**Kick-off: electric cylinder with its own servo motor, 200 mm stroke**

We supply machine builders, who fit our drives into their own machines. Many want to replace air cylinders with a push rod that stops anywhere, without redrawing the machine. We need an electric cylinder that bolts on where an ISO 15552 size 40 air cylinder sits. We expect to make 500 a year. It sells in the middle of the market: cost counts, but not ahead of accuracy and life.

**Performance**
- Stroke 200 mm, speed 250 mm/s
- Force 420 N continuous, 525 N peak, push and pull
- Moves 40 kg on the customer's own guide at 6 m/s²; 20 N across the rod end
- Level mounting only; no load to hold with power off
- Repeats within ±0.05 mm; rod turns no more than ±0.25°
- Knows its position after a power cut
- 2,500 km of travel at continuous force

**Fit**
- Front and rear, on the rod's axis: four M6 threads, 16 mm deep, on a 38 mm square, and a 35 d11 spigot
- Rod thread M12 × 1.25, 24 mm long
- Standard foot brackets put the machine bed 36 mm below the rod's axis; nothing may reach lower
- At most 450 mm long with the rod in, 250 mm high and 80 mm wide, without cables
- At most 6.5 kg
- Runs from the customers' 230 V servo drives, through their M23 motor and feedback cables
- Takes their magnetic cylinder switches, for both end positions

**Environment**
- Indoors, IP40 overall. Wet cleaning reaches the electrical parts, which need IP65.

We have CNC turning and milling, grinding, sawing, sheet metal work, welding and an assembly shop. Outside suppliers offer castings, forgings, extrusions, mouldings, rubber parts, heat treatment, plating, anodising and electronics.

## Design

## What the axis must deliver

Three cases size the axis:

- 420 N continuous and 525 N peak, both ways along the rod.
- 40 kg × 6 m/s² = 240 N while accelerating.
- 20 N across the rod end at full stroke, where the overhang is longest.

Level use means that no brake is needed. The price is that the rod can be pushed back when power is off.

## Getting the motor inside 450 mm

| Choice | Taken | Rejected | Why it loses |
|---|---|---|---|
| Motor position | above the barrel | in line behind it | 320 mm of cylinder and rod + 176 mm of motor = 496 mm |
| Link to the screw | toothed belt, 1:1 | gears | tooth backlash at each reversal, and a box that must hold oil |
| Screw | ball screw | trapezoidal | at about 40 % efficiency, 105 W out leaves 158 W of heat |
| Lead | 5 mm | 10 mm | 420 N needs 0.83 N m, 92 % of the motor's rating before it accelerates anything |

The unit is 390 mm long with the rod in. The nut carrier is 46 mm long and needs 248 mm of bore: 46 + 200 + 1 mm spare at each end. Only 203 mm of barrel shows, because its ends run 25 mm into the rear cap and 20 mm into the front cap.

The motor shaft lies 105 mm above the screw, which suits a stock 300 mm belt: 2 × 105 + 18 teeth × 5 mm. This leaves 45.5 mm free between motor and barrel, more than the two bodies need.

## Screw, belt and motor

At 250 mm/s the screw turns at 250 / 5 = 50 rev/s, or 3,000 rpm. At an estimated 81 % efficiency, 420 N takes 420 × 0.005 / (2π × 0.81) = 0.41 N m, and 525 N takes 0.52 N m. Accelerating the turning parts takes an estimated 0.32 N m more. The worst sum, 0.84 N m, lasts only while the rod accelerates, and the motor's peak is 2.8 N m. The drive's current limit is set to 0.85 N m while accelerating and to 525 N at a stall.

Both pulleys have 18 teeth, so the belt carries 0.85 / 0.0143 = 59 N. With 50 N in each strand at rest, the slack side keeps 50 − 59/2 = 20 N. The motor slides 0.75 mm each way to set this. Each pulley has one rim, on opposite sides, so the belt slips on but cannot walk off. The screw's pulley is clamped by a slit hub, so it has no key play.

The two strands pull 100 N sideways on each shaft. On the screw, a back-to-back pair of angular contact bearings takes this and thrust both ways.

## Keeping the rod straight and unturned

The rod is a 20 × 14 mm stainless tube. It runs in a 20 mm long bush in the nose, and the carrier runs on two acetal rings in the barrel. At full stroke the 20 N acts 252 mm ahead of the bush's middle, and the rear ring lies 55 mm behind it. The ring takes 20 × 252 / 55 = 92 N and the bush 112 N, or 112 / (20 × 20) = 0.28 MPa.

Two acetal keys run in grooves of the barrel and take the nut's torque. Their play of 0.04 mm a side at 17 mm radius lets the rod turn 0.13° each way.

## Four screw places for two jobs

The machine's M6 threads and the cap screws both want the corners of a 54 mm square. A 40 mm socket for the barrel fills the middle, so there is no room for two sets. The cap screws therefore have long heads, tapped M6 inside. In front they take the machine's screws, and at the rear they hold the belt housing. The rear mounting threads are in the belt cover, on the cylinder's axis.

Each cap screw is driven by a slot across its head, 2.5 mm wide and 3 mm deep. A hexagon socket would leave the first 4.7 mm of the front mounting holes without thread; with the slot, the thread starts at the top of the head. At 10 N m the driver's blade presses on the wall at each side with 10 / (2 × 0.004) = 1,250 N. On 2 × 3 mm that is 208 MPa, and it bends the 3.75 × 2 mm of wall behind it with 1,250 × 1.5 / (2 × 3.75² / 6) = 400 MPa. Class 8.8 yields at 640 MPa. The sum leaves out the notch at the slot's floor, so a tightening test has to confirm it.

## Pieces at 500 a year

This volume can carry two simple extrusion dies, but hardly casting dies or moulds.

| Pieces | Material | Process | What it asks of the shape |
|---|---|---|---|
| Barrel | aluminium 6063-T6 | extruded, turned, bored, broached, anodised | switch slots along the whole section |
| Motor frame | aluminium 6063-T6 | extruded, bored, milled, painted black | one constant outline |
| Caps, motor flange, rear housing, lid | aluminium 6061-T6 | turned and milled from square bar | bores from the ends |
| Belt housing and cover | aluminium 6061-T6 | milled from plate, anodised | 5.2 mm inside corners for a 10 mm cutter |
| Nut carrier | aluminium 6061-T6 | turned, milled | pockets with rounded corners |
| Pulleys | aluminium 6061-T6 | turned, teeth milled, broached | keyway open at both ends |
| Cap screws | steel C45 | turned, slotted, hardened to 8.8, zinc plated | driving slots open at both sides of the head |
| Motor shaft | steel C45 | turned, ground | steps fall away from one collar |
| Bearing ring | steel 11SMnPb30 | turned, blackened | pin holes in one face |
| Rod tube, rod end | stainless 304, 303 | tube reamed, then ground on its bore; end turned | thread reliefs |
| Guide keys, tip bush | acetal | milled; turned | plain outlines |
| Bumpers | NBR | die-cut | flat rings |
| Winding board, its carrier | FR4, phenolic laminate | etched; turned and milled | flat and ring shapes |

The ball screw, bearings, belt, seals, encoder, connectors and frameless motor set are bought. The stator is shrunk into the frame 0.09 mm tight. At 80 K hotter the frame has grown about 0.05 mm more than the stator, so 0.04 mm of grip is left at nominal size. The tolerances of bore and stator, still to be set, must together stay below that.

## Power, feedback and end positions

Two right-angle M23 sockets stand on the motor's rear housing, one for power and one for feedback, and each swivels outwards. Their leads drop into the encoder room and end in keyed plugs; the earth lead has its own screw. No cable moves with the rod. The encoder counts 4,096 turns, and the stroke uses 40.

A magnet on each side of the carrier trips switches in the barrel's slots. Nitrile bumpers serve slow homing only; the drive's travel limits must stop the rod before them.

## Building and servicing it

1. Fit the bearings and their ring in the rear cap.
2. Build screw, nut, carrier and rod as one set, pass it through the bearings and tighten the locknut.
3. Slide on the barrel, screw on both caps, then add the rod end and the belt housing.
4. Build the motor separately and seat it with its screws snug.
5. Fit the belt and the screw's pulley, tension, tighten and close the cover.

Six screws open the cover for a belt change; the screw's pulley comes off with the belt. A unit held by its rear face must first come off the machine.

## Check against the brief

| Target | Verdict |
|---|---|
| 200 mm stroke, 250 mm/s | met: 3,000 rpm |
| 420 N, 525 N; 40 kg at 6 m/s² | met by calculation: 420 N takes 0.41 N m, of 0.9 continuous; 40 kg takes 0.24 + 0.32 = 0.56 N m and 525 N takes 0.52 N m, of the drive's 0.85 |
| 20 N across the rod | met: 0.28 MPa on the bush, whose PTFE and bronze lining carries about 140 MPa in motion |
| ±0.05 mm | to be tested; first the ball nut's axial play, which its specification leaves open, must be limited |
| ±0.25° | 0.13° from nominal play; tolerances and wear to be tested |
| Position after a power cut | met: absolute over 4,096 turns, of which the stroke uses 40 |
| 2,500 km | screw (5,400/420)³ × 10⁶ turns × 5 mm ≈ 10,600 km; bearings, belt, bush, keys and rings to be tested |
| Rear mounting, rod thread | threads (M6, 16 mm deep on 38 mm; M12 × 1.25, 24 mm long) and spigot (34.85 mm) met; length missed: the two mounting faces are 330 mm apart, against 305 mm on an air cylinder of this stroke, so a machine that uses both must move one bracket. The belt drive takes up that length, so a question to you: will your customers accept moving it by 25 mm? If not, a belt drive 25 mm shorter has to be worked out, which the model doesn't have. The rod's shoulder stands 30 mm ahead of the front face, as on an air cylinder. An 8 mm neck on the rod end would put it 3 mm too far out, so the neck is 5 mm long, which leaves 5 mm for the spanner |
| Front mounting | met: 38 mm square, a 34.85 mm spigot (35 d11 allows 34.76 to 34.92 mm) and 16 mm of thread, which starts at the top of the cap screws' heads, 0.2 mm below the face. The driving slots take a little over a quarter of the thread away in its first 3 mm, and the cap screws need a special driver |
| 36 mm to the machine bed | met: 35 mm |
| 450 × 250 × 80 mm | met: 390 × 220 × 71 mm with the sockets along the motor; one turned square to it reaches 63.5 mm from the centre plane, which makes 99 mm and misses the 80 mm. Still to be asked: can customers always lead both cables along the motor? If not, straight sockets that point up must replace them, which aren't in the model yet |
| 6.5 kg | about 5.5 kg as drawn; to be weighed |
| 230 V drives, M23 cables | voltage and connectors met; the encoder's signals to be tested with each customer's drive |
| Cylinder switches | to be tested: the magnets' middles stop only 1.5 mm inside the ends of the slots. If a switch can't reach them, the caps need run-outs as deep as the slots, 5.5 mm, which aren't in the model yet: the front cap's are 4 mm deep and the rear cap has none |
| IP40, IP65 | to be tested |
| Middle-market cost | not costed; a complete bought motor would save many pieces and should be priced |

design.py (build123d, millimetres) builds the pieces and their assembly, and ends with product, the parts list, where each made piece names the folder of its shop programs. Its other words: bodies: what moves as one, the first standing still; joins: how the copies of a body hold; joints: a tree, each at 0 in the pose drawn; holds_by: the pair that keeps a setting, or hand, or load; stops: copies that meet at the end of a range; couples: gears, screws, belts and cables; cables: drawn only; order: each copy with the way it comes from, and how far; show: about six seconds of the product at work; stands: false if it is held, hung or bolted down; mounted: what a wall, door or bench holds; carries: the load of its use; yearly: how many are made in a year; spec: the ratings, loads, sizes and flows of such a product; drives: what moves each axis; tools: tool points with their payload; unit: two parts of one bought reducer or screw. Part 1 of 3:

FILE: design.py
"""Electric cylinder, ISO 15552 size 40, 200 mm stroke, 5 mm lead, with its servo motor above the barrel.

Every piece on the screw's or the motor's axis is built along its own Z, which points the way the rod goes out; its Y is up.
Turned outlines are lists of (diameter, z) or (diameter, z, chamfer). Grooves are (diameter at the floor, from, to).
"""
import math

from build123d import *


# ---- The axis
STROKE = 200
OVERTRAVEL = 1  # to each bumper
LEAD = 5
SCREW_HEIGHT = 35
CENTRES = 105  # from the screw up to the motor shaft
MOTOR_HEIGHT = SCREW_HEIGHT + CENTRES
PLAY = 0.04  # off a turned or ground diameter that slides in its bore
LEAD_IN = 0.5
EDGE = 0.3
REAMING = 0.1  # a side; the drill goes on a little beyond the reamer

# ---- Barrel
SIDE = 54
CORNER = 6
BARREL_L = 203
BORE = 32
SPIGOT_D, SPIGOT_L, BACK_SPIGOT_L = 40, 20, 25  # the barrel's ends run on inside the front and the rear cap
BARREL_FROM, BARREL_TO = -BACK_SPIGOT_L, BARREL_L + SPIGOT_L
KEY_W, KEY_PRESS, KEY_PLAY = 6, 0.08, 0.08  # guide keys and their grooves
KEY_GROOVE_W = KEY_W + KEY_PRESS + KEY_PLAY
KEY_GROOVE_TOP = 18
ISO_SQUARE = 38  # ISO 15552 size 40: four M6 on this square at each end
ISO_HOLES = [(sx * ISO_SQUARE / 2, sy * ISO_SQUARE / 2) for sx, sy in ((1, 1), (-1, 1), (-1, -1), (1, -1))]
PORT_D = 5  # screw ports
PORT_THREAD_L = 18
RIB = 5  # half the rib between two sensor slots
SLOT_W = 5.2
SLOT_DEPTH = 5.5
SLOT_LIP = 1.8
SLOT_UNDERCUT = 0.5
SIDE_FLAT = 11  # half the width of the faces between the corner lobes
TOP_FLAT = 13
NOTCH = 16  # where each lobe begins
NOTCH_DEPTH = 3
VOID_HALF, VOID_R, VOID_TOP = 12.5, 21, 25
VENT_D = 2.5
VENT_AT = 3
BARREL_OUT = [(SPIGOT_D - PLAY, BARREL_FROM, LEAD_IN), (SPIGOT_D - PLAY, BARREL_TO, LEAD_IN)]
BARREL_IN = [(BORE, BARREL_FROM, LEAD_IN), (BORE, BARREL_TO, LEAD_IN)]

# ---- Bumpers, shut in between the barrel's ends and the caps
BUMPER_D, BUMPER_BORE, BUMPER_T = 39.5, 22, 3
SOCKET_L, BACK_SOCKET_L = SPIGOT_L + BUMPER_T, BACK_SPIGOT_L + BUMPER_T

# ---- Cap screws, hardened to class 8.8, with a driving slot across the head and an M6 thread in it
CAP_HEAD_D, CAP_HEAD_L, CAP_SHANK_L = 10, 22, 22
CAP_SLOT_W, CAP_SLOT_L = 2.5, 3  # a hexagon socket would take the thread's first turns
CAP_THREAD_L, CAP_DRILL_L = 16, 19  # ISO 15552 size 40: the mounting threads are 16 deep
CAP_SEAT_D, CAP_SEAT_L = 10.5, CAP_HEAD_L + 0.2
CAP_SCREW_OUT = [(6, -CAP_SHANK_L, 0.7), (6, 0), (CAP_HEAD_D, 0, EDGE), (CAP_HEAD_D, CAP_HEAD_L, LEAD_IN)]
CAP_PLAIN_L, CAP_ROOT_R = 4, 0.25  # the thread runs out into the full shank, which meets the head in a radius

# ---- Rear cap and thrust bearings
REAR_L = 32
REAR_SPIGOT_L = 22
THRUST_BORE, THRUST_D, THRUST_W = 10, 26, 8  # 7000 B
THRUST_SEAT = REAR_L - BACK_SOCKET_L - 3
THRUST_PROUD = 1  # of its seat, so that ring and locknut still clamp a pair that is ground 0.5 short
THRUST_BACK = THRUST_SEAT - 2 * THRUST_W
THRUST_SHOULDER_D = 21.5
RING_D, RING_BORE, RING_L = 30, 21.5, 6.5  # M30 x 1
RING_PINS, RING_PIN_D, RING_PIN_L = 25.4, 2, 3
REAR_RELIEF = (RING_D + 0.3, THRUST_BACK + THRUST_PROUD - 1.6, THRUST_BACK + THRUST_PROUD)
REAR_OUT = [(SPIGOT_D - PLAY, -REAR_SPIGOT_L, LEAD_IN), (SPIGOT_D - PLAY, 0)]
REAR_BEARING_IN = [(RING_D, -REAR_SPIGOT_L, EDGE), (RING_D, REAR_RELIEF[2]), (THRUST_D, REAR_RELIEF[2], EDGE), (THRUST_D, THRUST_SEAT), (THRUST_SHOULDER_D, THRUST_SEAT)]
REAR_SOCKET_IN = [(THRUST_SHOULDER_D, REAR_L - BACK_SOCKET_L), (SPIGOT_D, REAR_L - BACK_SOCKET_L), (SPIGOT_D, REAR_L, LEAD_IN)]
RING_OUT = [(RING_D, 0, 0.7), (RING_D, RING_L, 0.7)]
RING_IN = [(RING_BORE, 0, EDGE), (RING_BORE, RING_L, EDGE)]
LOCKNUT_D, LOCKNUT_NOSE, LOCKNUT_L = 18, 13.5, 6

# ---- Front cap
FRONT_L = 28.5
NOSE_D, NOSE_L = 34.85, 12  # ISO 15552 spigot 35 d11
TIP_D, TIP_L = 34.2, 9
NOSE_END = FRONT_L + NOSE_L + TIP_L
SCALLOP_DEPTH = 4
SCALLOP_R = 4.1  # the corners take the cutter's radius
LOBE_AT, LOBE_R, LOBE_FROM = 14.5, 6, 12
RAMP_END, RAMP_ANGLE, CHANNEL_END = 16.5, 30, 15
TOP_STEP_FROM, TOP_STEP_DEPTH, TOP_STEP_HALF, TOP_STEP_R = 20, 0.5, 15, 4.1
BUSH_D, BUSH_L, BUSH_PRESS = 23, 20, 0.06
WIPER_D, WIPER_L, WIPER_PRESS = 30, 5, 0.09
NOSE_LIP_D = 21
BREATHER_D, BREATHER_L, BREATHER_PRESS = 4, 4, 0.02
BREATHER_NOTCH_W, BREATHER_NOTCH_DEPTH = 5.5, 1
NOSE_OUT = [(NOSE_D, FRONT_L), (NOSE_D, FRONT_L + NOSE_L), (TIP_D, FRONT_L + NOSE_L), (TIP_D, NOSE_END, 1)]
FRONT_SOCKET_IN = [(SPIGOT_D, 0, LEAD_IN), (SPIGOT_D, SOCKET_L), (BUSH_D, SOCKET_L, LEAD_IN), (BUSH_D, SOCKET_L + BUSH_L), (NOSE_LIP_D, SOCKET_L + BUSH_L)]
FRONT_WIPER_IN = [(NOSE_LIP_D, NOSE_END - WIPER_L), (WIPER_D, NOSE_END - WIPER_L), (WIPER_D, NOSE_END, EDGE)]

# ---- Ball screw and nut
SCREW_D, SCREW_L = 12, 244
BALL_D, BALL_CIRCLE, TRACK_FROM = 2.5, 12.4, 3.5
JOURNAL_THREAD_L, STUB_D, STUB_L = 12.5, 8, 25.5
JOURNAL_L = 2 * THRUST_W + JOURNAL_THREAD_L
SCREW_TIP_D, SCREW_TIP_L = 6, 11
NUT_D, NUT_L, NUT_NOSE_L = 23, 22, 8
TIP_BUSH_D, TIP_BUSH_L = 13.75, 8  # its play in the reamed tube lets the air by
TIP_BUSH_OUT = [(TIP_BUSH_D, 0, 0.8), (TIP_BUSH_D, TIP_BUSH_L, 0.8)]
TIP_BUSH_IN = [(SCREW_TIP_D, 0, EDGE), (SCREW_TIP_D, TIP_BUSH_L, EDGE)]

# ---- Nut carrier
CARRIER_D = 31.4
CARRIER_L = BARREL_TO - BARREL_FROM - STROKE - 2 * OVERTRAVEL
CARRIER_THREAD = 18  # M18 x 1 takes the nut from behind and the rod from the front
SLIDE_RING_BORE, SLIDE_RING_W, SLIDE_RING_AT = 29, 5, 2
CARRIER_GROOVES = [(SLIDE_RING_BORE, z, z + SLIDE_RING_W + 0.1) for z in (SLIDE_RING_AT, CARRIER_L - SLIDE_RING_AT - SLIDE_RING_W - 0.1)]
KEY_L, KEY_H, KEY_FLOOR = 20, 4.5, 13.3
ROD_PILOT_D, ROD_PILOT_L = 21, 6  # H7: it centres the rod's collar, and its floor squares it
ROD_SEAT = CARRIER_L - ROD_PILOT_L
# One magnet lies under each pair of sensor slots, poled along the stroke: 5 mT in all four slots, in a single peak.
MAGNET_L, MAGNET_W, MAGNET_T, MAGNET_FLOOR, MAGNET_CORNER = 10, 8, 2, 13, 1.6
MAGNET_AT = (BARREL_L - STROKE) / 2 + BACK_SPIGOT_L - OVERTRAVEL
CARRIER_OUT = [(CARRIER_D, 0, LEAD_IN), (CARRIER_D, CARRIER_L, LEAD_IN)]
CARRIER_IN = [(NUT_D, 0, LEAD_IN), (NUT_D, NUT_L), (CARRIER_THREAD, NUT_L, EDGE), (CARRIER_THREAD, ROD_SEAT, 0.1), (ROD_PILOT_D, ROD_SEAT), (ROD_PILOT_D, CARRIER_L, EDGE)]

# ---- Rod
ROD_D, ROD_L = 20, 247.5
ROD_BORE, ROD_THREAD_L = 14, 9
ROD_COLLAR_END = ROD_THREAD_L + ROD_PILOT_L
PLUG_D, PLUG_L, PLUG_THREAD_L, PLUG_DRILL_L = 16, 12, 14, 17  # M16 x 1
ROD_RELIEF = (16.6, ROD_THREAD_L - 2, ROD_THREAD_L)
ROD_OUT = [(CARRIER_THREAD, 0, 0.6), (CARRIER_THREAD, ROD_THREAD_L), (ROD_PILOT_D - PLAY / 2, ROD_THREAD_L, 0.2), (ROD_PILOT_D - PLAY / 2, ROD_COLLAR_END),
           (ROD_D - PLAY, ROD_COLLAR_END), (ROD_D - PLAY, ROD_L, EDGE)]
ROD_IN = [(ROD_BORE, 0, EDGE), (ROD_BORE, ROD_L - PLUG_DRILL_L), (PLUG_D - 1, ROD_L - PLUG_DRILL_L), (PLUG_D - 1, ROD_L - PLUG_THREAD_L), (PLUG_D, ROD_L - PLUG_THREAD_L), (PLUG_D, ROD_L, EDGE)]
COLLAR_L = 2
NECK_D, NECK_L, FLATS = 16, 5, 13  # ISO 15552 size 40: the shoulder stands 30 ahead of the front face
STUD_D, STUD_PITCH, STUD_L = 12, 1.25, 26  # ISO 15552 size 40 rod thread M12 x 1.25
SHOULDER = COLLAR_L + NECK_L
ROD_END_OUT = [(PLUG_D, -PLUG_L, 0.7), (PLUG_D, 0), (ROD_D - PLAY, 0, EDGE), (ROD_D - PLAY, COLLAR_L, EDGE), (NECK_D, COLLAR_L), (NECK_D, SHOULDER, EDGE), (STUD_D, SHOULDER), (STUD_D, SHOULDER + STUD_L, 0.9)]
ROD_END_RELIEFS = [(14.6, -2, 0), (10.3, SHOULDER, SHOULDER + 2)]
FLATS_TURN, JAM_NUT_TURN = 12, -8

# ---- Belt housing and cover; their origin is on the screw's axis
HOUSING_W, HOUSING_L, COVER_L = 71, 40, 26
HOUSING_TOP, TOP_RISE = 152, 7
HOUSING_BOTTOM, BOTTOM_RISE = -SCREW_HEIGHT, 6
HOUSING_CORNER = 1.5
WAIST_FROM, WAIST_AT, WAIST_TO, WAIST_DEPTH, WAIST_R = 39, 47, 67, 4.5, 11
FRONT_WALL, SIDE_WALL, ROOM_R = 8, 4, 5.2
MOTOR_SQUARE = 53  # four M5 on a 75 circle
MOTOR_HOLES = [(sx * MOTOR_SQUARE / 2, sy * MOTOR_SQUARE / 2) for sx, sy in ((1, 1), (-1, 1), (-1, -1), (1, -1))]
MOTOR_THREAD_L = 11
MOTOR_WASHER_D, MOTOR_WASHER_BORE, MOTOR_WASHER_T = 9, 5.3, 1
PILOT_D, PILOT_L, PILOT_SEAT_L = 50, 2.5, 3
TENSION = 0.75  # the motor slides this far each way to tension the belt
PULLEY_HOLE_D = 40
COVER_HOLES = [(s * 29.5, 0) for s in (1, -1)] + [(x, CENTRES + y) for x, y in MOTOR_HOLES]
COVER_THREAD_L, COVER_SEAT_D, COVER_SEAT_L = 11, 8, 5
DOWELS = [(0, HOUSING_BOTTOM + SIDE_WALL), (0, HOUSING_TOP - SIDE_WALL)]
DOWEL_D, DOWEL_L, DOWEL_IN = 4, 12, 7
COVER_WALL, MOUNT_BOSS = 3.5, 7
MOUNT_SPIGOT_L = 4  # ISO 15552 size 40: the spigot of 35 d11 that centres a rear swivel, flange or foot
MOUNT_SPIGOT_OUT = [(NOSE_D, -COVER_L - MOUNT_SPIGOT_L, LEAD_IN), (NOSE_D, -COVER_L)]
ROOM_HALF = HOUSING_W / 2 - SIDE_WALL
BOSS_AT = MOTOR_SQUARE / 2 - 6
ROOM_ENDS = (HOUSING_BOTTOM + 2 * SIDE_WALL, HOUSING_TOP - 2 * SIDE_WALL)
UPPER_ROOM = [(ROOM_HALF - WAIST_DEPTH, 62), (BOSS_AT, 70), (BOSS_AT, CENTRES - 20), (ROOM_HALF, CENTRES - 20), (ROOM_HALF, CENTRES + 20), (BOSS_AT, CENTRES + 20), (BOSS_AT, ROOM_ENDS[1])]
BELT_ROOM = [(ROOM_HALF, ROOM_ENDS[0]), (ROOM_HALF, -12), (24.5, -5), (24.5, 5), (ROOM_HALF, 12), (ROOM_HALF, 35), (ROOM_HALF - WAIST_DEPTH, 43), *UPPER_ROOM]
MOUNT_BOSS_AT = ISO_SQUARE / 2 - MOUNT_BOSS
COVER_ROOM = [(MOUNT_BOSS_AT, ROOM_ENDS[0]), (MOUNT_BOSS_AT, -MOUNT_BOSS_AT), (23, -MOUNT_BOSS_AT), (23, MOUNT_BOSS_AT), (MOUNT_BOSS_AT, MOUNT_BOSS_AT), (MOUNT_BOSS_AT, ISO_SQUARE / 2 + MOUNT_BOSS),
              (ROOM_HALF - WAIST_DEPTH, ISO_SQUARE / 2 + MOUNT_BOSS), *UPPER_ROOM]

# ---- Belt and pulleys, HTD 5M
BELT_PITCH, BELT_W, PULLEY_TEETH = 5, 9, 18
BELT_TEETH = 2 * CENTRES // BELT_PITCH + PULLEY_TEETH
BELT_BACK, BELT_LAND = 1.168, 0.572
BELT_TOOTH = [(0.58, 1.94), (1.07, 1.61), (1.44, 0.97), (1.8, 0)]
PITCH_R = PULLEY_TEETH * BELT_PITCH / (2 * math.pi)
PULLEY_D, GROOVE_DEPTH, GROOVE_W, TOOTH_TIP_R = 27.5, 2.2, 3.2, 0.4
FACE_W, RIM_D, RIM_T, HUB_D = 11, 32, 1.5, 26
SET_SCREW_AT = 9.5  # from the motor pulley's teeth
SCREW_PULLEY = dict(bore=STUB_D, hub=13, key=2, key_l=20, in_shaft=1.2, in_hub=1)
MOTOR_PULLEY = dict(bore=11, hub=14, key=4, key_l=16, in_shaft=2.5, in_hub=1.8)
TEETH_FROM = THRUST_SEAT - JOURNAL_L
# The screw's pulley has a slit hub, which one M4 clamps without backlash up to 4 N m; the key only backs it up.
HUB_END = -RIM_T - SCREW_PULLEY["hub"]
JAW_L, SLIT_W, CROSS_SLIT_W = 9.5, 2, 1.5
SLIT_L = JAW_L + 0.3
CLAMP_OFFSET, CLAMP_SEAT, CLAMP_SEAT_D, CLAMP_AT = 8, 4, 7.5, HUB_END + JAW_L / 2

# ---- Motor housing
MOTOR_SIDE, MOTOR_CORNER = 65, 5
FLANGE_L, FLANGE_CORNER, FRAME_L, END_L, LID_L = 11, 4, 111, 35, 19
RELIEF_L, RELIEF_R = 47, 6
FLUTE_AT, FLUTE_W, FLUTE_DEPTH = 10.7, 7, 2
FRONT_BORE, STATOR_D, STATOR_AT = 54, 56, 22
FRAME_PLAY = 0.1  # off the pilot, and both spigots that carry an O-ring into the frame
FRAME_HOLES = [(27.5, 17), (-27.5, 17), (-17, -27.5), (17, -27.5)]  # M3 into both ends of the frame
FRAME_THREAD_L, M3_SEAT_D, FLANGE_SEAT_L, END_SEAT_L = 10, 6.5, 4, 13.5
LID_HOLES = [(20, 26.5), (-20, 26.5), (-26, -20.5), (26, -20.5)]
LID_THREAD_L = 7
CORD, GLAND_W, GLAND_DEPTH = 1.5, 2, 1.15  # O-rings and their grooves
O_RINGS = dict(Flange=51, Housing=53, Lid=54, Socket=20)  # their bores
FRAME_IN = [(FRONT_BORE, 0, 0.8), (FRONT_BORE, STATOR_AT), (STATOR_D, STATOR_AT), (STATOR_D, FRAME_L, 0.8)]
# The shaft seal's sprung lip faces the belt housing, from where water and belt dust come; its second lip keeps the grease in
SEAL_D, SEAL_W, SEAL_PRESS, SEAL_AT, SEAL_LIP_D = 22, 7, 0.2, -1.5, 16
FRONT_BEARING, FRONT_BEARING_AT = (12, 28, 8), 8  # 6001
REAR_BEARING, REAR_BEARING_AT = (10, 26, 8), 108  # 6000
FRONT_BEARING_END = FRONT_BEARING_AT + FRONT_BEARING[2]
FLANGE_END = 19.5
FLANGE_PILOT_OUT = [(PILOT_D - FRAME_PLAY, -PILOT_L, LEAD_IN), (PILOT_D - FRAME_PLAY, 0)]
FLANGE_SPIGOT_OUT = [(FRONT_BORE - FRAME_PLAY, FLANGE_L), (FRONT_BORE - FRAME_PLAY, FLANGE_END, LEAD_IN)]
FLANGE_IN = [(SEAL_LIP_D, -PILOT_L), (SEAL_LIP_D, SEAL_AT), (SEAL_D, SEAL_AT), (SEAL_D, FRONT_BEARING_AT, LEAD_IN), (FRONT_BEARING[1], FRONT_BEARING_AT), (FRONT_BEARING[1], FLANGE_END, LEAD_IN)]
FLANGE_GLAND = (FRONT_BORE - 2 * GLAND_DEPTH, FLANGE_L + 3, FLANGE_L + 3 + GLAND_W)
FLANGE_CLIP = (29.4, FRONT_BEARING_END, FRONT_BEARING_END + 1.3)
END_AT = FLANGE_L + FRAME_L
PAD_CORNER = 1
END_SPIGOT_L, END_BOSS_D, END_BOSS_L, END_WALL, END_HOLE_D = 6.5, 32, 15, 5, 18
SPRING_L, SPRING_PRESS = 1.4, 0.3
SPRING_AT = REAR_BEARING_AT + REAR_BEARING[2]
END_OUT = [(END_BOSS_D, -END_BOSS_L, LEAD_IN), (END_BOSS_D, -END_SPIGOT_L), (STATOR_D - FRAME_PLAY, -END_SPIGOT_L, LEAD_IN), (STATOR_D - FRAME_PLAY, 0)]
END_IN = [(REAR_BEARING[1], -END_BOSS_L, LEAD_IN), (REAR_BEARING[1], SPRING_AT + SPRING_L - END_AT), (END_HOLE_D, SPRING_AT + SPRING_L - END_AT)]
END_GLAND = (STATOR_D - 2 * GLAND_DEPTH, -2 - GLAND_W, -2)
END_ROOM_D, END_ROOM_TOP, END_ROOM_R, TETHER_ROOM_D, TETHER_ROOM_L = 52, 22.5, 6, 39, 1.5
TETHER_HOLES = [(22.5, 0), (-22.5, 0)]
EARTH_HOLE = (-21.5, -7)
EARTH_WASHER_T, LUG_T, LUG_H, LUG_ARM, LUG_ANGLE = 0.4, 0.8, 6, 4.6, -68
LEAD_R, POWER_ANGLE, SWITCH_ANGLE = 21, 140, 55  # where the two headers pass the bearing wall
WINDOW_OVER_L, WINDOW_OVER_W = 5, 1.5  # each window is so much larger than its header
LINER_T, WAY_LINER_L = 0.5, 10.5  # sleeving keeps the leads off the metal's edges
LID_ROOM_D, LID_WALL, LID_GLAND_D = 51, 3.5, 56
BADGE = [(11, -26.5), (25.5, -10), (25.5, 13), (13, 26)]
BADGE_BAR, BADGE_BAR_W, BADGE_DEPTH, BADGE_R = 12, 1.5, 0.5, 2.2

# ---- Connectors
SOCKET_AT, SOCKET_APART = 16.5, 32  # on the rear housing's top
SOCKET_BASE, SOCKET_BASE_T, SOCKET_SQUARE = 30.5, 3, 24.4
SOCKET_HOLES = [(sx * SOCKET_SQUARE / 2, sy * SOCKET_SQUARE / 2) for sx, sy in ((1, 1), (-1, 1), (-1, -1), (1, -1))]
SOCKET_THREAD_L, SOCKET_WAY_D, SOCKET_GLAND_D = 6, 17, 22  # the plugs and the lug pass the way
SWIVEL_D, SWIVEL_TOP, ELBOW_NECK_D = 28.5, 10.5, 29.5
ELBOW_D, ELBOW_HEIGHT, ELBOW_L, ELBOW_HOOD, ELBOW_ROOM_D = 30, 30.5, 32, 1.5, 24
ELBOW_SPIGOT_D = 23
DIMPLE_D, DIMPLE_DEPTH, HOOD_DIMPLE_AT, NECK_DIMPLE_AT = 3, 0.6, 18, 14.5
SLEEVE_COLLAR_D, SLEEVE_COLLAR_L, SLEEVE_L, SLEEVE_BORE = 27, 5, 15.5, 19.5
SLEEVE_D = 23  # M23 x 1, to take the standard motor and feedback plugs; the collar's diameter does not run on to the end
SWIVEL = 180
INSERT_FROM, INSERT_TO, CONTACT_L, EARTH_LEADS = 22, 36, 8, 1.5  # the earth pin makes first and breaks last
# M23 contact faces as rings of (circle, pins, first angle, step): power 6-pole, earth first; feedback 17-pole. The circles are estimates
POWER_FACE = dict(pin=2, rings=[(11, 5, 270, 72), (0, 1, 0, 0)])
FEEDBACK_FACE = dict(pin=1, rings=[(13, 11, 120, 30), (6.5, 5, 126, 72), (0, 1, 0, 0)])

# ---- Inside the motor
STACK_AT, STACK_L, STATOR_BORE, YOKE, SLOTS, TOOTH_W, SHOE = FLANGE_L + STATOR_AT, 51, 31, 3.2, 12, 4.4, 1.5
SHRINK = 0.09  # the aluminium frame grows 0.05 more than the stator when 80 K hot
WINDING_L = 8
ROTOR_D, CORE_D, ROTOR_BORE, POLES, SKEW = 30, 25, 16, 8, 7.5
SHAFT_NOSE, SHAFT_SHOULDER = -35, TEETH_FROM + RIM_T + MOTOR_PULLEY["hub"]
SHAFT_COLLAR_D, SHAFT_COLLAR_L = 19, 4
ENCODER_STUB_D, ENCODER_STUB_AT, SHAFT_END, SHAFT_THREAD_L = 8, 124, 134, 9.5
PRESS = 0.01  # k5 under the bearings
SHAFT_OUT = [(MOTOR_PULLEY["bore"] - 0.02, SHAFT_NOSE, LEAD_IN), (MOTOR_PULLEY["bore"] - 0.02, SHAFT_SHOULDER), (FRONT_BEARING[0] + PRESS, SHAFT_SHOULDER, 0.2), (FRONT_BEARING[0] + PRESS, FRONT_BEARING_END),
             (ROTOR_BORE, FRONT_BEARING_END, EDGE), (ROTOR_BORE, STACK_AT - SHAFT_COLLAR_L), (SHAFT_COLLAR_D, STACK_AT - SHAFT_COLLAR_L, EDGE), (SHAFT_COLLAR_D, STACK_AT, EDGE),
             (ROTOR_BORE - PLAY, STACK_AT), (ROTOR_BORE - PLAY, STACK_AT + STACK_L + 1, LEAD_IN), (14, STACK_AT + STACK_L + 1), (14, REAR_BEARING_AT, EDGE),
             (REAR_BEARING[0] + PRESS, REAR_BEARING_AT), (REAR_BEARING[0] + PRESS, ENCODER_STUB_AT, LEAD_IN), (ENCODER_STUB_D - 0.02, ENCODER_STUB_AT), (ENCODER_STUB_D - 0.02, SHAFT_END, LEAD_IN)]
SHAFT_CLIP = (11.5, FRONT_BEARING_AT - 1.1, FRONT_BEARING_AT)
MOTOR_KEY_AT = SHAFT_SHOULDER - 10
SWITCH_SIZE = (8, 5, 3.5)  # over its insulating cap
BOARD_AT = STACK_AT + STACK_L + WINDING_L + SWITCH_SIZE[2]
BOARD_D, BOARD_BORE, BOARD_T = 52, STATOR_BORE, 1.6
# The board carrier stands on the stator's yoke. Its shelf bears the whole board, and parts the board's pins from the winding.
SHELF_FROM, SHELF_TO, SKIRT_BORE = WINDING_L + 0.2, WINDING_L + SWITCH_SIZE[2], 50
COIL_HOLE_D, TAIL_ROOM_W, TAIL_ROOM_DEPTH, SWITCH_WINDOW = 3, 4.5, 1.8, (13, 5.5)
BOARD_CARRIER_OUT = [(STATOR_D - FRAME_PLAY, 0, LEAD_IN), (STATOR_D - FRAME_PLAY, SHELF_TO + BOARD_T, EDGE)]
BOARD_CARRIER_IN = [(SKIRT_BORE, 0, EDGE), (SKIRT_BORE, SHELF_FROM), (BOARD_BORE + 1, SHELF_FROM), (BOARD_BORE + 1, SHELF_TO), (BOARD_D + 0.3, SHELF_TO), (BOARD_D + 0.3, SHELF_TO + BOARD_T, EDGE)]
PIN_D, PIN_HOLE, PIN_L = 1, 1.3, 6.5
COIL_PINS = dict(U1=180, V1=210, W1=240, U2=270, V2=300, W2=330)  # angles of the winding's six ends
SWITCH_PIN_ANGLE, SWITCH_PIN_PITCH = 0, 5
# Both headers reach through the bearing wall, so that their plugs go in from the encoder room.
HEADER_H, HEADER_FLOOR, PLUG_PROUD, PLUG_GRIP, WIRE_D = 28, 22, 7, 0.04, 1.5
POWER_HEADER = dict(pins=3, pitch=5.08, size=(15.5, 6.5, HEADER_H))
SWITCH_HEADER = dict(pins=2, pitch=2.5, size=(7.5, 5.5, HEADER_H))
HEADERS = ((POWER_ANGLE, POWER_HEADER), (SWITCH_ANGLE, SWITCH_HEADER))
ENCODER_D, ENCODER_L, ENCODER_HUB_D = 36, 26, 12
TETHER_AT, TETHER_T = END_AT + END_WALL, 0.3
ENCODER_AT = TETHER_AT + 1
ENCODER_SCREW_AT = SHAFT_END + 12
ENCODER_PLUG = (ENCODER_AT + ENCODER_L + 4, 12.5)  # along the motor, and above its axis

# ---- Places along the rod, from the belt housing's front face
FRONT_AT = REAR_L + BARREL_L
CARRIER_AT = REAR_L - BACK_SPIGOT_L + OVERTRAVEL
ROD_AT = CARRIER_AT + ROD_SEAT - ROD_THREAD_L
ROD_END_AT = ROD_AT + ROD_L
LID_AT = END_AT + END_L
BELT_AT = TEETH_FROM - FACE_W / 2
SCREW_KEY_AT = TEETH_FROM - STUB_L / 2

# ---- Standard threads: pitch, clearance hole, head diameter, hexagon key
METRIC = {2.5: (0.45, 2.9, 4.5, 2), 3: (0.5, 3.4, 5.5, 2.5), 4: (0.7, 4.5, 7, 3), 5: (0.8, 5.5, 8.5, 4), 6: (1, 6.6, 10, 5)}
UP = (Align.CENTER, Align.CENTER, Align.MIN)
DOWN = (Align.CENTER, Align.CENTER, Align.MAX)


# ======== Sketches and tools that several pieces share
def polar(radius, angle, across=0):
    """The point at that radius and angle, moved square to the radius by across."""
    a = math.radians(angle)
    return radius * math.cos(a) - across * math.sin(a), radius * math.sin(a) + across * math.cos(a)


def chamfered(outline):
    """A closed turned outline as (radius, z), with its chamfers drawn out."""
    corners, points = [Vector(p[0] / 2, p[1]) for p in outline], []
    for k, (p, here) in enumerate(zip(outline, corners)):
        ways = [corners[k - 1], corners[(k + 1) % len(corners)]]
        points += [here + (way - here).normalized() * p[2] for way in ways] if len(p) > 2 else [here]
    return [(p.X, p.Y) for p in points]


def half_section(outside, inside=None):
    """The face that is revolved about Z: between an outside and an inside, or solid to the axis."""
    inside = inside or [(0, outside[0][1]), (0, outside[-1][1])]
    with BuildSketch(Plane.XZ) as half:
        with BuildLine():
            Polyline(*chamfered(outside + inside[::-1]), close=True)
        make_face()
    return half.sketch


def groove_section(groove, mouth):
    floor, z0, z1 = groove
    return half_section([(max(floor, mouth), z0), (max(floor, mouth), z1)], [(min(floor, mouth), z0), (min(floor, mouth), z1)])


def bore_section(inside):
    """The room inside a turned bore; a chamfer at either end opens outwards."""
    (d0, z0, *c0), *middle, (d1, z1, *c1) = inside
    first = [(d0 + 2 * c0[0], z0), (d0, z0 + c0[0])] if c0 else [(d0, z0)]
    last = [(d1, z1 - c1[0]), (d1 + 2 * c1[0], z1)] if c1 else [(d1, z1)]
    return half_section(first + middle + last)


def drill_depth(size, thread):
    return thread + 3 * METRIC[size][0]


def tapped_hole(size, thread, drilled=None):
    """A blind tapped hole from z = 0 down, with the tap drill's end."""
    core, drilled = size - METRIC[size][0], drilled or drill_depth(size, thread)
    with BuildPart() as hole:
        revolve(half_section([(core, -drilled), (core, -thread), (size, -thread), (size, 0)], [(0, -drilled - 0.18 * core), (0, 0)]), Axis.Z)
    return hole.part


def under(z):
    """Looks down the axis from below at that height, so that holes go up."""
    return lambda x, y: Location((x, y, z), (180, 0, 0))


def rounded_outline(corners):
    """A closed outline from (x, y, radius) corners."""
    with BuildSketch() as outline:
        with BuildLine():
            Polyline(*[c[:2] for c in corners], close=True)
        make_face()
        for x, y, radius in corners:
            if radius:
                fillet(outline.vertices().sort_by_distance((x, y, 0))[0], radius)
    return outline.sketch


def both_sides(corners):
    return corners + [(-x, *rest) for x, *rest in corners[::-1]]


def all_quarters(corners):
    return both_sides([(x, -y, r) for x, y, r in corners[::-1]] + corners)


# ======== Cylinder
def barrel_outline():
    face, slot_out = SIDE / 2, RIB + SLOT_W
    lip, floor, notch = face - SLOT_LIP, face - SLOT_DEPTH, face - NOTCH_DEPTH
    slot = [(face, RIB, 0.5), (lip, RIB, 0), (lip - SLOT_UNDERCUT, RIB - SLOT_UNDERCUT, 0), (floor, RIB - SLOT_UNDERCUT, 0.8),
            (floor, slot_out + SLOT_UNDERCUT, 0.8), (lip - SLOT_UNDERCUT, slot_out + SLOT_UNDERCUT, 0), (lip, slot_out, 0), (face, slot_out, 0.4)]
    lobe = [(face, SIDE_FLAT, 0), (notch, NOTCH, 0.5), (face, NOTCH, 1), (face, face, CORNER), (NOTCH, face, 1), (NOTCH, notch, 0.5), (TOP_FLAT, face, 1)]
    return rounded_outline(all_quarters(slot + lobe))


def barrel_bore(stock=0):
    with BuildSketch() as bore:
        Circle(BORE / 2 - stock)
        RectangleRounded(KEY_GROOVE_W - 2 * stock, 2 * (KEY_GROOVE_TOP - stock), 0.4)
    return bore.sketch


def barrel_voids():
    with BuildSketch() as voids:
        Rectangle(2 * VOID_HALF, 2 * VOID_TOP)
        Circle(VOID_R, mode=Mode.SUBTRACT)
        fillet(voids.vertices(), 1)
    return voids.sketch


def make_barrel():
    with BuildPart() as barrel:
        with BuildSketch():
            add(barrel_outline())
            add(barrel_voids(), mode=Mode.SUBTRACT)
            with Locations(*ISO_HOLES):
                Circle(PORT_D / 2, mode=Mode.SUBTRACT)
        extrude(amount=BARREL_L)
        revolve(half_section(BARREL_OUT), Axis.Z)
        with BuildSketch(Plane.XY.offset(BARREL_FROM)):
            add(barrel_bore())
        extrude(amount=BARREL_TO - BARREL_FROM, mode=Mode.SUBTRACT)
        revolve(bore_section(BARREL_IN), Axis.Z, mode=Mode.SUBTRACT)
        with Locations(*[(x, y, z) for x, y in ISO_HOLES for z in (0, BARREL_L - PORT_THREAD_L)]):
            Cylinder(6 / 2, PORT_THREAD_L, align=UP, mode=Mode.SUBTRACT)
        with Locations(Location((0, 0, BARREL_L + VENT_AT), (-90, 0, 0))):  # to the breather
            Cylinder(VENT_D / 2, SIDE, align=UP, mode=Mode.SUBTRACT)
    return barrel.part


def cap_outline():
    with BuildSketch() as outline:
        RectangleRounded(SIDE, SIDE, CORNER)
    return outline.sketch


def make_rear_cap():
    with BuildPart() as cap:
        extrude(cap_outline(), amount=REAR_L)
        chamfer(cap.faces().filter_by(Axis.Z).edges(), EDGE)
        revolve(half_section(REAR_OUT), Axis.Z)
        revolve(bore_section(REAR_BEARING_IN + REAR_SOCKET_IN), Axis.Z, mode=Mode.SUBTRACT)
        revolve(groove_section(REAR_RELIEF, RING_D - 1), Axis.Z, mode=Mode.SUBTRACT)
        with Locations(*[under(0)(*at) for at in ISO_HOLES]):
            CounterBoreHole(METRIC[6][1] / 2, CAP_SEAT_D / 2, CAP_SEAT_L)
    return cap.part


def front_outline():
    """The front cap seen from the rod: four lobes, with a scallop in each side."""
    face = SIDE / 2
    return rounded_outline(all_quarters([(face - SCALLOP_DEPTH, SIDE_FLAT, SCALLOP_R), (face, LOBE_AT, LOBE_R), (face, face, CORNER)]))


def top_steps():
    with BuildSketch() as steps:
        with Locations(*[(0, s * (SIDE / 2 - TOP_STEP_DEPTH + TOP_STEP_R)) for s in (1, -1)]):
            SlotCenterToCenter(2 * TOP_STEP_HALF, 2 * TOP_STEP_R)
    return steps.sketch


def make_front_cap():
    face, floor, channel = SIDE / 2, SIDE / 2 - SCALLOP_DEPTH, SIDE_FLAT - RIB
    ramp = SCALLOP_DEPTH / math.tan(math.radians(RAMP_ANGLE))
    with BuildPart() as cap:
        extrude(cap_outline(), amount=LOBE_FROM)
        chamfer(cap.faces().sort_by(Axis.Z)[0].edges(), EDGE)
        with BuildSketch(Plane.XY.offset(LOBE_FROM)):
            add(front_outline())
        extrude(amount=FRONT_L - LOBE_FROM)
        with BuildSketch(Plane.XY.offset(LOBE_FROM)):  # the barrel's middle ribs run on into the cap
            Rectangle(SIDE, 2 * RIB)
        extrude(amount=RAMP_END - LOBE_FROM)
        with BuildSketch(Plane.XZ):  # and end in a ramp
            for s in (1, -1):
                with BuildLine():
                    Polyline((s * face, RAMP_END - ramp), (s * floor, RAMP_END), (s * face, RAMP_END), close=True)
                make_face()
        extrude(amount=RIB, both=True, mode=Mode.SUBTRACT)
        with BuildSketch(Plane.YZ.offset(floor), Plane.YZ.offset(-face)):  # the sensor slots run out
            with Locations((RIB + channel / 2, 0), (-RIB - channel / 2, 0)):
                SlotCenterToCenter(2 * CHANNEL_END, channel, rotation=90)
        extrude(amount=SCALLOP_DEPTH, mode=Mode.SUBTRACT)
        with BuildSketch(Plane.XY.offset(TOP_STEP_FROM)):
            add(top_steps())
        extrude(amount=FRONT_L, mode=Mode.SUBTRACT)
        revolve(half_section(NOSE_OUT), Axis.Z)
        revolve(bore_section(FRONT_SOCKET_IN + FRONT_WIPER_IN), Axis.Z, mode=Mode.SUBTRACT)
        with Locations(*[(x, y, FRONT_L) for x, y in ISO_HOLES]):
            CounterBoreHole(METRIC[6][1] / 2, CAP_SEAT_D / 2, CAP_SEAT_L)
        with BuildSketch(Plane.ZX.offset(face)):  # the breather lies in a notch that opens to the barrel
            SlotCenterToCenter(2 * VENT_AT, BREATHER_NOTCH_W)
        extrude(amount=-BREATHER_NOTCH_DEPTH, mode=Mode.SUBTRACT)
        with Locations(Location((0, face - BREATHER_NOTCH_DEPTH, VENT_AT), (-90, 0, 0))):
            CounterBoreHole(VENT_D / 2, BREATHER_D / 2, BREATHER_L, face / 2)
            Cylinder(BREATHER_D / 2 - REAMING, BREATHER_L + LEAD_IN, align=DOWN, mode=Mode.SUBTRACT)
    return cap.part


def make_cap_screw():
    with BuildPart() as screw:
        revolve(half_section(CAP_SCREW_OUT), Axis.Z)
        fillet(screw.edges().filter_by(GeomType.CIRCLE).filter_by_position(Axis.Z, 0, 0).sort_by(SortBy.RADIUS)[0], CAP_ROOT_R)
        with Locations((0, 0, CAP_HEAD_L)):
            add(tapped_hole(6, CAP_THREAD_L, CAP_DRILL_L), mode=Mode.SUBTRACT)
            Box(2 * CAP_HEAD_D, CAP_SLOT_W, CAP_SLOT_L, align=DOWN, mode=Mode.SUBTRACT)
    return screw.part


def make_bearing_ring():
    with BuildPart() as ring:
        revolve(half_section(RING_OUT, RING_IN), Axis.Z)
        with PolarLocations(RING_PINS / 2, 4):  # for a pin spanner
            Cylinder(RING_PIN_D / 2, RING_PIN_L, align=UP, mode=Mode.SUBTRACT)
    return ring.part


def make_bumper():
    with BuildPart() as bumper:
        with BuildSketch():
            Circle(BUMPER_D / 2)
            Circle(BUMPER_BORE / 2, mode=Mode.SUBTRACT)
        extrude(amount=BUMPER_T)
    return bumper.part


def key_outline(over=0):
    with BuildSketch() as outline:
        SlotOverall(KEY_L + over, KEY_W + over)
    return outline.sketch


def magnet_pocket():
    with BuildSketch() as pocket:
        RectangleRounded(MAGNET_L + 0.2, MAGNET_W + 0.2 + 2 * MAGNET_CORNER, MAGNET_CORNER)
    return pocket.sketch


def make_nut_carrier():
    with BuildPart() as carrier:
        revolve(half_section(CARRIER_OUT, CARRIER_IN), Axis.Z)
        for groove in CARRIER_GROOVES:
            revolve(groove_section(groove, BORE), Axis.Z, mode=Mode.SUBTRACT)
        with BuildSketch(*[Plane((0, s * KEY_FLOOR, CARRIER_L / 2), x_dir=(0, 0, 1), z_dir=(0, s, 0)) for s in (1, -1)]):
            add(key_outline())
        extrude(amount=KEY_H, mode=Mode.SUBTRACT)
        with BuildSketch(*[Plane((s * MAGNET_FLOOR, 0, MAGNET_AT), x_dir=(0, 0, 1), z_dir=(s, 0, 0)) for s in (1, -1)]):
            add(magnet_pocket())
        extrude(amount=CARRIER_D / 2 - MAGNET_FLOOR + 1, mode=Mode.SUBTRACT)
    return carrier.part


def make_guide_key():
    with BuildPart() as key:
        extrude(key_outline(KEY_PRESS), amount=KEY_H)
        chamfer(key.faces().sort_by(Axis.Z)[-1].edges(), EDGE)
    return key.part


def make_rod_tube():
    with BuildPart() as tube:
        revolve(half_section(ROD_OUT, ROD_IN), Axis.Z)
        revolve(groove_section(ROD_RELIEF, ROD_D), Axis.Z, mode=Mode.SUBTRACT)
    return tube.part


def make_rod_end():
    with BuildPart() as end:
        revolve(half_section(ROD_END_OUT), Axis.Z)
        for relief in ROD_END_RELIEFS:
            revolve(groove_section(relief, ROD_D), Axis.Z, mode=Mode.SUBTRACT)
        with BuildSketch(Plane.XY.offset(COLLAR_L)):  # spanner flats
            Circle(ROD_D / 2)
            Rectangle(FLATS, FLATS, mode=Mode.SUBTRACT)
        extrude(amount=NECK_L, mode=Mode.SUBTRACT)
    return end.part


def make_tip_bush():
    with BuildPart() as bush:
        revolve(half_section(TIP_BUSH_OUT, TIP_BUSH_IN), Axis.Z)
    return bush.part


# ======== Belt drive
def housing_outline():
    half, top, bottom = HOUSING_W / 2, HOUSING_TOP - TOP_RISE, HOUSING_BOTTOM + BOTTOM_RISE
    with BuildSketch() as outline:
        with BuildLine():
            for s in (1, -1):
                Polyline((s * half, bottom), (s * half, WAIST_FROM), (s * (half - WAIST_DEPTH), WAIST_AT), (s * half, WAIST_TO), (s * half, top))
            ThreePointArc((half, top), (0, HOUSING_TOP), (-half, top))
            ThreePointArc((half, bottom), (0, HOUSING_BOTTOM), (-half, bottom))
        make_face()
        for y, radius in ((bottom, HOUSING_CORNER), (WAIST_FROM, HOUSING_CORNER), (WAIST_AT, WAIST_R), (WAIST_TO, 4 * WAIST_R), (top, HOUSING_CORNER)):
            fillet(outline.vertices().filter_by_position(Axis.Y, y - 0.01, y + 0.01), radius)
    return outline.sketch


def room_outline(half):
    return rounded_outline([(x, y, ROOM_R) for x, y in both_sides(half)])


def pilot_seat():
    with BuildSketch() as seat:
        with Locations((0, CENTRES)):
            SlotCenterToCenter(2 * TENSION, PILOT_D, rotation=90)
    return seat.sketch


def make_belt_housing():
    with BuildPart() as housing:
        extrude(housing_outline(), amount=HOUSING_L, dir=(0, 0, -1))
        chamfer(housing.faces().filter_by(Axis.Z).edges(), EDGE)
        with BuildSketch(Plane.XY.offset(-HOUSING_L)):
            add(room_outline(BELT_ROOM))
        extrude(amount=HOUSING_L - FRONT_WALL, dir=(0, 0, 1), mode=Mode.SUBTRACT)
        revolve(bore_section([(SPIGOT_D, -FRONT_WALL), (SPIGOT_D, 0, LEAD_IN)]), Axis.Z, mode=Mode.SUBTRACT)
        extrude(pilot_seat(), amount=PILOT_SEAT_L, dir=(0, 0, -1), mode=Mode.SUBTRACT)
        with Locations((0, CENTRES)):
            Hole(PULLEY_HOLE_D / 2, FRONT_WALL + 1)
            with Locations(*MOTOR_HOLES):
                add(tapped_hole(5, MOTOR_THREAD_L), mode=Mode.SUBTRACT)
        with Locations(*ISO_HOLES):
            Hole(METRIC[6][1] / 2, FRONT_WALL + 1)
        with Locations(*[under(-HOUSING_L)(*at) for at in COVER_HOLES]):
            add(tapped_hole(4, COVER_THREAD_L), mode=Mode.SUBTRACT)
        with Locations(*[(x, y, -HOUSING_L) for x, y in DOWELS]):
            Cylinder(DOWEL_D / 2, DOWEL_IN, align=UP, mode=Mode.SUBTRACT)
            Cylinder(DOWEL_D / 2 - REAMING, DOWEL_IN + 1, align=UP, mode=Mode.SUBTRACT)
    return housing.part


def make_belt_cover():
    with BuildPart() as cover:
        extrude(housing_outline(), amount=COVER_L, dir=(0, 0, -1))
        chamfer(cover.faces().filter_by(Axis.Z).edges(), EDGE)
        revolve(half_section(MOUNT_SPIGOT_OUT), Axis.Z)
        extrude(room_outline(COVER_ROOM), amount=COVER_L - COVER_WALL, dir=(0, 0, -1), mode=Mode.SUBTRACT)
        with Locations(*[under(-COVER_L)(*at) for at in COVER_HOLES]):
            CounterBoreHole(METRIC[4][1] / 2, COVER_SEAT_D / 2, COVER_SEAT_L)
        with Locations(*[under(-COVER_L)(*at) for at in ISO_HOLES]):  # ISO 15552 size 40, for a rear swivel, flange or foot; blind, each in a boss
            add(tapped_hole(6, CAP_THREAD_L), mode=Mode.SUBTRACT)
        with Locations(*DOWELS):
            Cylinder(DOWEL_D / 2 + 0.05, DOWEL_L - DOWEL_IN + 1, align=DOWN, mode=Mode.SUBTRACT)
    return cover.part


def pulley_teeth():
    centre = PULLEY_D / 2 - GROOVE_DEPTH + GROOVE_W / 2
    with BuildSketch() as teeth:
        Circle(PULLEY_D / 2)
        with PolarLocations(centre + 1, PULLEY_TEETH, start_angle=180 / PULLEY_TEETH):
            SlotCenterToCenter(2, GROOVE_W, mode=Mode.SUBTRACT)
        fillet(teeth.vertices().filter_by(lambda v: math.hypot(v.X, v.Y) > PULLEY_D / 2 - 0.01 and abs(v.Y) > 0.01), TOOTH_TIP_R)
    return teeth.sketch


def pulley_outlines(size):
    """Teeth from z = 0 up; the one rim and the hub below."""
    end = -RIM_T - size["hub"]
    return ([(HUB_D, end, LEAD_IN), (HUB_D, -RIM_T), (RIM_D, -RIM_T, EDGE), (RIM_D, 0, LEAD_IN), (PULLEY_D, 0), (PULLEY_D, FACE_W, EDGE)],
            [(size["bore"], end, 0.2), (size["bore"], FACE_W, 0.2)])


def pulley(size):
    with BuildPart() as wheel:
        revolve(half_section(*pulley_outlines(size)), Axis.Z)
        with BuildSketch():
            Circle(RIM_D / 2)
            add(pulley_teeth(), mode=Mode.SUBTRACT)
        extrude(amount=FACE_W, mode=Mode.SUBTRACT)
        Box(size["bore"] / 2 + size["in_hub"], size["key"], 4 * FACE_W, align=(Align.MIN, Align.CENTER, Align.CENTER), mode=Mode.SUBTRACT)
    return wheel.part


def make_screw_pulley():
    with BuildPart() as wheel:
        add(pulley(SCREW_PULLEY))
        with Locations((0, 0, HUB_END)):  # the slit, opposite the keyway
            Box(HUB_D, SLIT_W, SLIT_L, align=(Align.MAX, Align.CENTER, Align.MIN), mode=Mode.SUBTRACT)
        with Locations((0, 0, HUB_END + JAW_L)):  # the cross slit frees one jaw
            Box(2 * HUB_D, HUB_D, CROSS_SLIT_W, align=(Align.CENTER, Align.MIN, Align.MIN), mode=Mode.SUBTRACT)
        with Locations(Location((-CLAMP_OFFSET, CLAMP_SEAT, CLAMP_AT), (-90, 0, 0))):
            Cylinder(CLAMP_SEAT_D / 2, HUB_D, align=UP, mode=Mode.SUBTRACT)
            Cylinder(METRIC[4][1] / 2, CLAMP_SEAT, align=DOWN, mode=Mode.SUBTRACT)
            Cylinder(4 / 2, HUB_D, align=DOWN, mode=Mode.SUBTRACT)
    return wheel.part


def make_motor_pulley():
    with BuildPart() as wheel:
        add(pulley(MOTOR_PULLEY))
        with Locations(Location((0, 0, -SET_SCREW_AT), (0, 90, 0)), Location((0, 0, -SET_SCREW_AT), (-90, 0, 0))):  # one set screw on the key, one on the shaft
            Cylinder(4 / 2, HUB_D, align=UP, mode=Mode.SUBTRACT)
    return wheel.part


def on_belt(s, h):
    """The point that lies s along the belt and h outside its pitch line."""
    lap, s = divmod(s % (BELT_TEETH * BELT_PITCH), BELT_TEETH * BELT_PITCH / 2)
    turn = max(s - CENTRES, 0) / PITCH_R
    x, y = (PITCH_R + h) * math.cos(turn), min(s, CENTRES) + (PITCH_R + h) * math.sin(turn)
    return (-x, CENTRES - y) if lap else (x, y)


def make_belt():
    tooth = [(-u, h) for u, h in BELT_TOOTH[::-1]] + BELT_TOOTH
    with BuildPart() as belt:
        with BuildSketch():
            with Locations((0, CENTRES / 2)):
                SlotCenterToCenter(CENTRES, 2 * (PITCH_R + BELT_BACK), rotation=90)
            Polygon(*[on_belt((k + 0.5) * BELT_PITCH + u, -BELT_LAND - h) for k in range(BELT_TEETH) for u, h in tooth], align=None, mode=Mode.SUBTRACT)
        extrude(amount=BELT_W / 2, both=True)
    return belt.part


# ======== Motor
def flange_outline():
    with BuildSketch() as outline:
        RectangleRounded(MOTOR_SIDE, MOTOR_SIDE, FLANGE_CORNER)
    return outline.sketch


def make_motor_flange():
    with BuildPart() as flange:
        with BuildSketch():
            add(flange_outline())
            with Locations(*MOTOR_HOLES):
                SlotCenterToCenter(2 * TENSION, METRIC[5][1], rotation=90, mode=Mode.SUBTRACT)
        extrude(amount=FLANGE_L)
        revolve(half_section(FLANGE_PILOT_OUT), Axis.Z)
        revolve(half_section(FLANGE_SPIGOT_OUT), Axis.Z)
        revolve(bore_section(FLANGE_IN), Axis.Z, mode=Mode.SUBTRACT)
        revolve(groove_section(FLANGE_GLAND, FRONT_BORE + 1), Axis.Z, mode=Mode.SUBTRACT)
        revolve(groove_section(FLANGE_CLIP, SEAL_D), Axis.Z, mode=Mode.SUBTRACT)
        with Locations(*[under(0)(*at) for at in FRAME_HOLES]):
            CounterBoreHole(METRIC[3][1] / 2, M3_SEAT_D / 2, FLANGE_SEAT_L)
    return flange.part

def frame_outline():
    face = MOTOR_SIDE / 2
    flute = [(face, FLUTE_AT - FLUTE_W / 2, 0.5), (face - FLUTE_DEPTH, FLUTE_AT - FLUTE_W / 2 + FLUTE_DEPTH, 1.5), (face - FLUTE_DEPTH, FLUTE_AT + FLUTE_W / 2 - FLUTE_DEPTH, 1.5), (face, FLUTE_AT + FLUTE_W / 2, 0.5)]
    return rounded_outline(all_quarters(flute + [(face, face, MOTOR_CORNER)]))


def corner_reliefs():
    """Room for the four motor screws and their key."""
    with BuildSketch() as reliefs:
        with Locations(*[(x + math.copysign(RELIEF_R, x), y + math.copysign(RELIEF_R, y)) for x, y in MOTOR_HOLES]):
            RectangleRounded(4 * RELIEF_R, 4 * RELIEF_R, RELIEF_R)
    return reliefs.sketch


def make_motor_frame():
    with BuildPart() as frame:
        extrude(frame_outline(), amount=FRAME_L, dir=(0, 0, 1))
        revolve(bore_section(FRAME_IN), Axis.Z, mode=Mode.SUBTRACT)
        extrude(corner_reliefs(), amount=RELIEF_L, dir=(0, 0, 1), mode=Mode.SUBTRACT)
        with Locations(*[under(0)(*at) for at in FRAME_HOLES], *[Location((x, y, FRAME_L)) for x, y in FRAME_HOLES]):
            add(tapped_hole(3, FRAME_THREAD_L), mode=Mode.SUBTRACT)
    return frame.part


def end_outline():
    """The rear housing keeps its upper corners, to carry the connectors."""
    face = MOTOR_SIDE / 2
    return rounded_outline(both_sides([(face, -face, MOTOR_CORNER), (face, face, PAD_CORNER)]))


def end_room():
    with BuildSketch() as room:
        Circle(END_ROOM_D / 2)
        with Locations((0, END_ROOM_TOP + END_ROOM_D / 2)):
            Rectangle(END_ROOM_D, END_ROOM_D, mode=Mode.SUBTRACT)
        fillet(room.vertices().filter_by_position(Axis.Y, END_ROOM_TOP - 0.1, END_ROOM_TOP + 0.1), END_ROOM_R)
    return room.sketch


def window_size(header):
    return header["size"][0] + WINDOW_OVER_L, header["size"][1] + WINDOW_OVER_W


def lead_windows():
    with BuildSketch() as windows:
        for angle, header in HEADERS:
            with Locations(polar(LEAD_R, angle)):
                SlotOverall(*window_size(header), rotation=angle + 90)
    return windows.sketch


def make_rear_housing():
    with BuildPart() as housing:
        extrude(end_outline(), amount=END_L, dir=(0, 0, 1))
        chamfer(housing.faces().sort_by(Axis.Z)[-1].edges(), EDGE)
        revolve(half_section(END_OUT), Axis.Z)
        revolve(groove_section(END_GLAND, STATOR_D + 1), Axis.Z, mode=Mode.SUBTRACT)
        revolve(bore_section(END_IN + [(END_HOLE_D, END_WALL)]), Axis.Z, mode=Mode.SUBTRACT)
        with BuildSketch(Plane.XY.offset(END_WALL)):
            add(end_room())
        extrude(amount=END_L, mode=Mode.SUBTRACT)
        with Locations((0, 0, END_WALL)):  # the encoder's tether flexes over this recess
            Cylinder(TETHER_ROOM_D / 2, TETHER_ROOM_L, align=DOWN, mode=Mode.SUBTRACT)
        extrude(lead_windows(), amount=END_SPIGOT_L + 1, both=True, mode=Mode.SUBTRACT)
        with Locations(*TETHER_HOLES, EARTH_HOLE):
            Hole(3 / 2)
        with Locations(*[(x, y, END_L) for x, y in FRAME_HOLES]):
            CounterBoreHole(METRIC[3][1] / 2, M3_SEAT_D / 2, END_SEAT_L, END_L + 1)
        with Locations(*[(x, y, END_L) for x, y in LID_HOLES]):
            add(tapped_hole(3, LID_THREAD_L), mode=Mode.SUBTRACT)
        with Locations(*[Location((s * SOCKET_APART / 2, MOTOR_SIDE / 2, SOCKET_AT), (-90, 0, 0)) for s in (1, -1)]):
            Cylinder(SOCKET_WAY_D / 2, MOTOR_SIDE / 3, align=DOWN, mode=Mode.SUBTRACT)
            with Locations(*SOCKET_HOLES):
                add(tapped_hole(2.5, SOCKET_THREAD_L), mode=Mode.SUBTRACT)
    return housing.part


def lid_outline():
    with BuildSketch() as outline:
        RectangleRounded(MOTOR_SIDE, MOTOR_SIDE, MOTOR_CORNER)
    return outline.sketch


def badge_fields():
    with BuildSketch() as fields:
        Polygon(*both_sides(BADGE), align=None)
        with Locations((0, BADGE_BAR + 1)):
            Rectangle(MOTOR_SIDE, BADGE_BAR_W, mode=Mode.SUBTRACT)
        fillet(fields.vertices(), BADGE_R)
    return fields.sketch


def make_motor_lid():
    with BuildPart() as lid:
        extrude(lid_outline(), amount=LID_L)
        chamfer(lid.faces().filter_by(Axis.Z).edges(), EDGE)
        Cylinder(LID_ROOM_D / 2, LID_L - LID_WALL, align=UP, mode=Mode.SUBTRACT)
        revolve(groove_section((LID_GLAND_D - GLAND_W, 0, GLAND_DEPTH), LID_GLAND_D + GLAND_W), Axis.Z, mode=Mode.SUBTRACT)
        with BuildSketch(Plane.XY.offset(LID_L)):
            add(badge_fields())
        extrude(amount=-BADGE_DEPTH, mode=Mode.SUBTRACT)
        with Locations(*LID_HOLES):
            Hole(METRIC[3][1] / 2)
    return lid.part


def keyway(size, at):
    with BuildPart() as way:
        with BuildSketch(Plane((size["bore"] / 2 - size["in_shaft"], 0, at), x_dir=(0, 0, 1), z_dir=(1, 0, 0))):
            SlotOverall(size["key_l"], size["key"])
        extrude(amount=size["key"])
    return way.part


def make_motor_shaft():
    with BuildPart() as shaft:
        revolve(half_section(SHAFT_OUT), Axis.Z)
        revolve(groove_section(SHAFT_CLIP, SHAFT_COLLAR_D), Axis.Z, mode=Mode.SUBTRACT)
        add(keyway(MOTOR_PULLEY, MOTOR_KEY_AT), mode=Mode.SUBTRACT)
        with Locations((0, 0, SHAFT_END)):
            add(tapped_hole(3, SHAFT_THREAD_L), mode=Mode.SUBTRACT)
    return shaft.part


def header_pins(header):
    return [(k - (header["pins"] - 1) / 2) * header["pitch"] for k in range(header["pins"])]


def board_holes():
    coils = [polar(LEAD_R, angle) for angle in COIL_PINS.values()]
    switch = [polar(LEAD_R, SWITCH_PIN_ANGLE, s * SWITCH_PIN_PITCH / 2) for s in (-1, 1)]
    return coils + switch + [polar(LEAD_R, angle, u) for angle, header in HEADERS for u in header_pins(header)]


def make_winding_board():
    with BuildPart() as board:
        with BuildSketch():
            Circle(BOARD_D / 2)
            Circle(BOARD_BORE / 2, mode=Mode.SUBTRACT)
            with Locations(*board_holes()):
                Circle(PIN_HOLE / 2, mode=Mode.SUBTRACT)
        extrude(amount=BOARD_T)
    return board.part


def make_board_carrier():
    with BuildPart() as carrier:
        revolve(half_section(BOARD_CARRIER_OUT, BOARD_CARRIER_IN), Axis.Z)
        with BuildSketch(Plane.XY.offset(SHELF_TO)):  # for the coils' ends and the thermal switch
            with Locations(*[polar(LEAD_R, angle) for angle in COIL_PINS.values()]):
                Circle(COIL_HOLE_D / 2)
            with Locations(polar(LEAD_R, SWITCH_PIN_ANGLE)):
                SlotOverall(*SWITCH_WINDOW, rotation=SWITCH_PIN_ANGLE + 90)
        extrude(amount=-SHELF_TO, mode=Mode.SUBTRACT)
        with BuildSketch(Plane.XY.offset(SHELF_TO)):  # blind rooms for the headers' solder joints
            for angle, header in HEADERS:
                with Locations(polar(LEAD_R, angle)):
                    SlotCenterToCenter(2 * header_pins(header)[-1], TAIL_ROOM_W, rotation=angle + 90)
        extrude(amount=-TAIL_ROOM_DEPTH, mode=Mode.SUBTRACT)
    return carrier.part
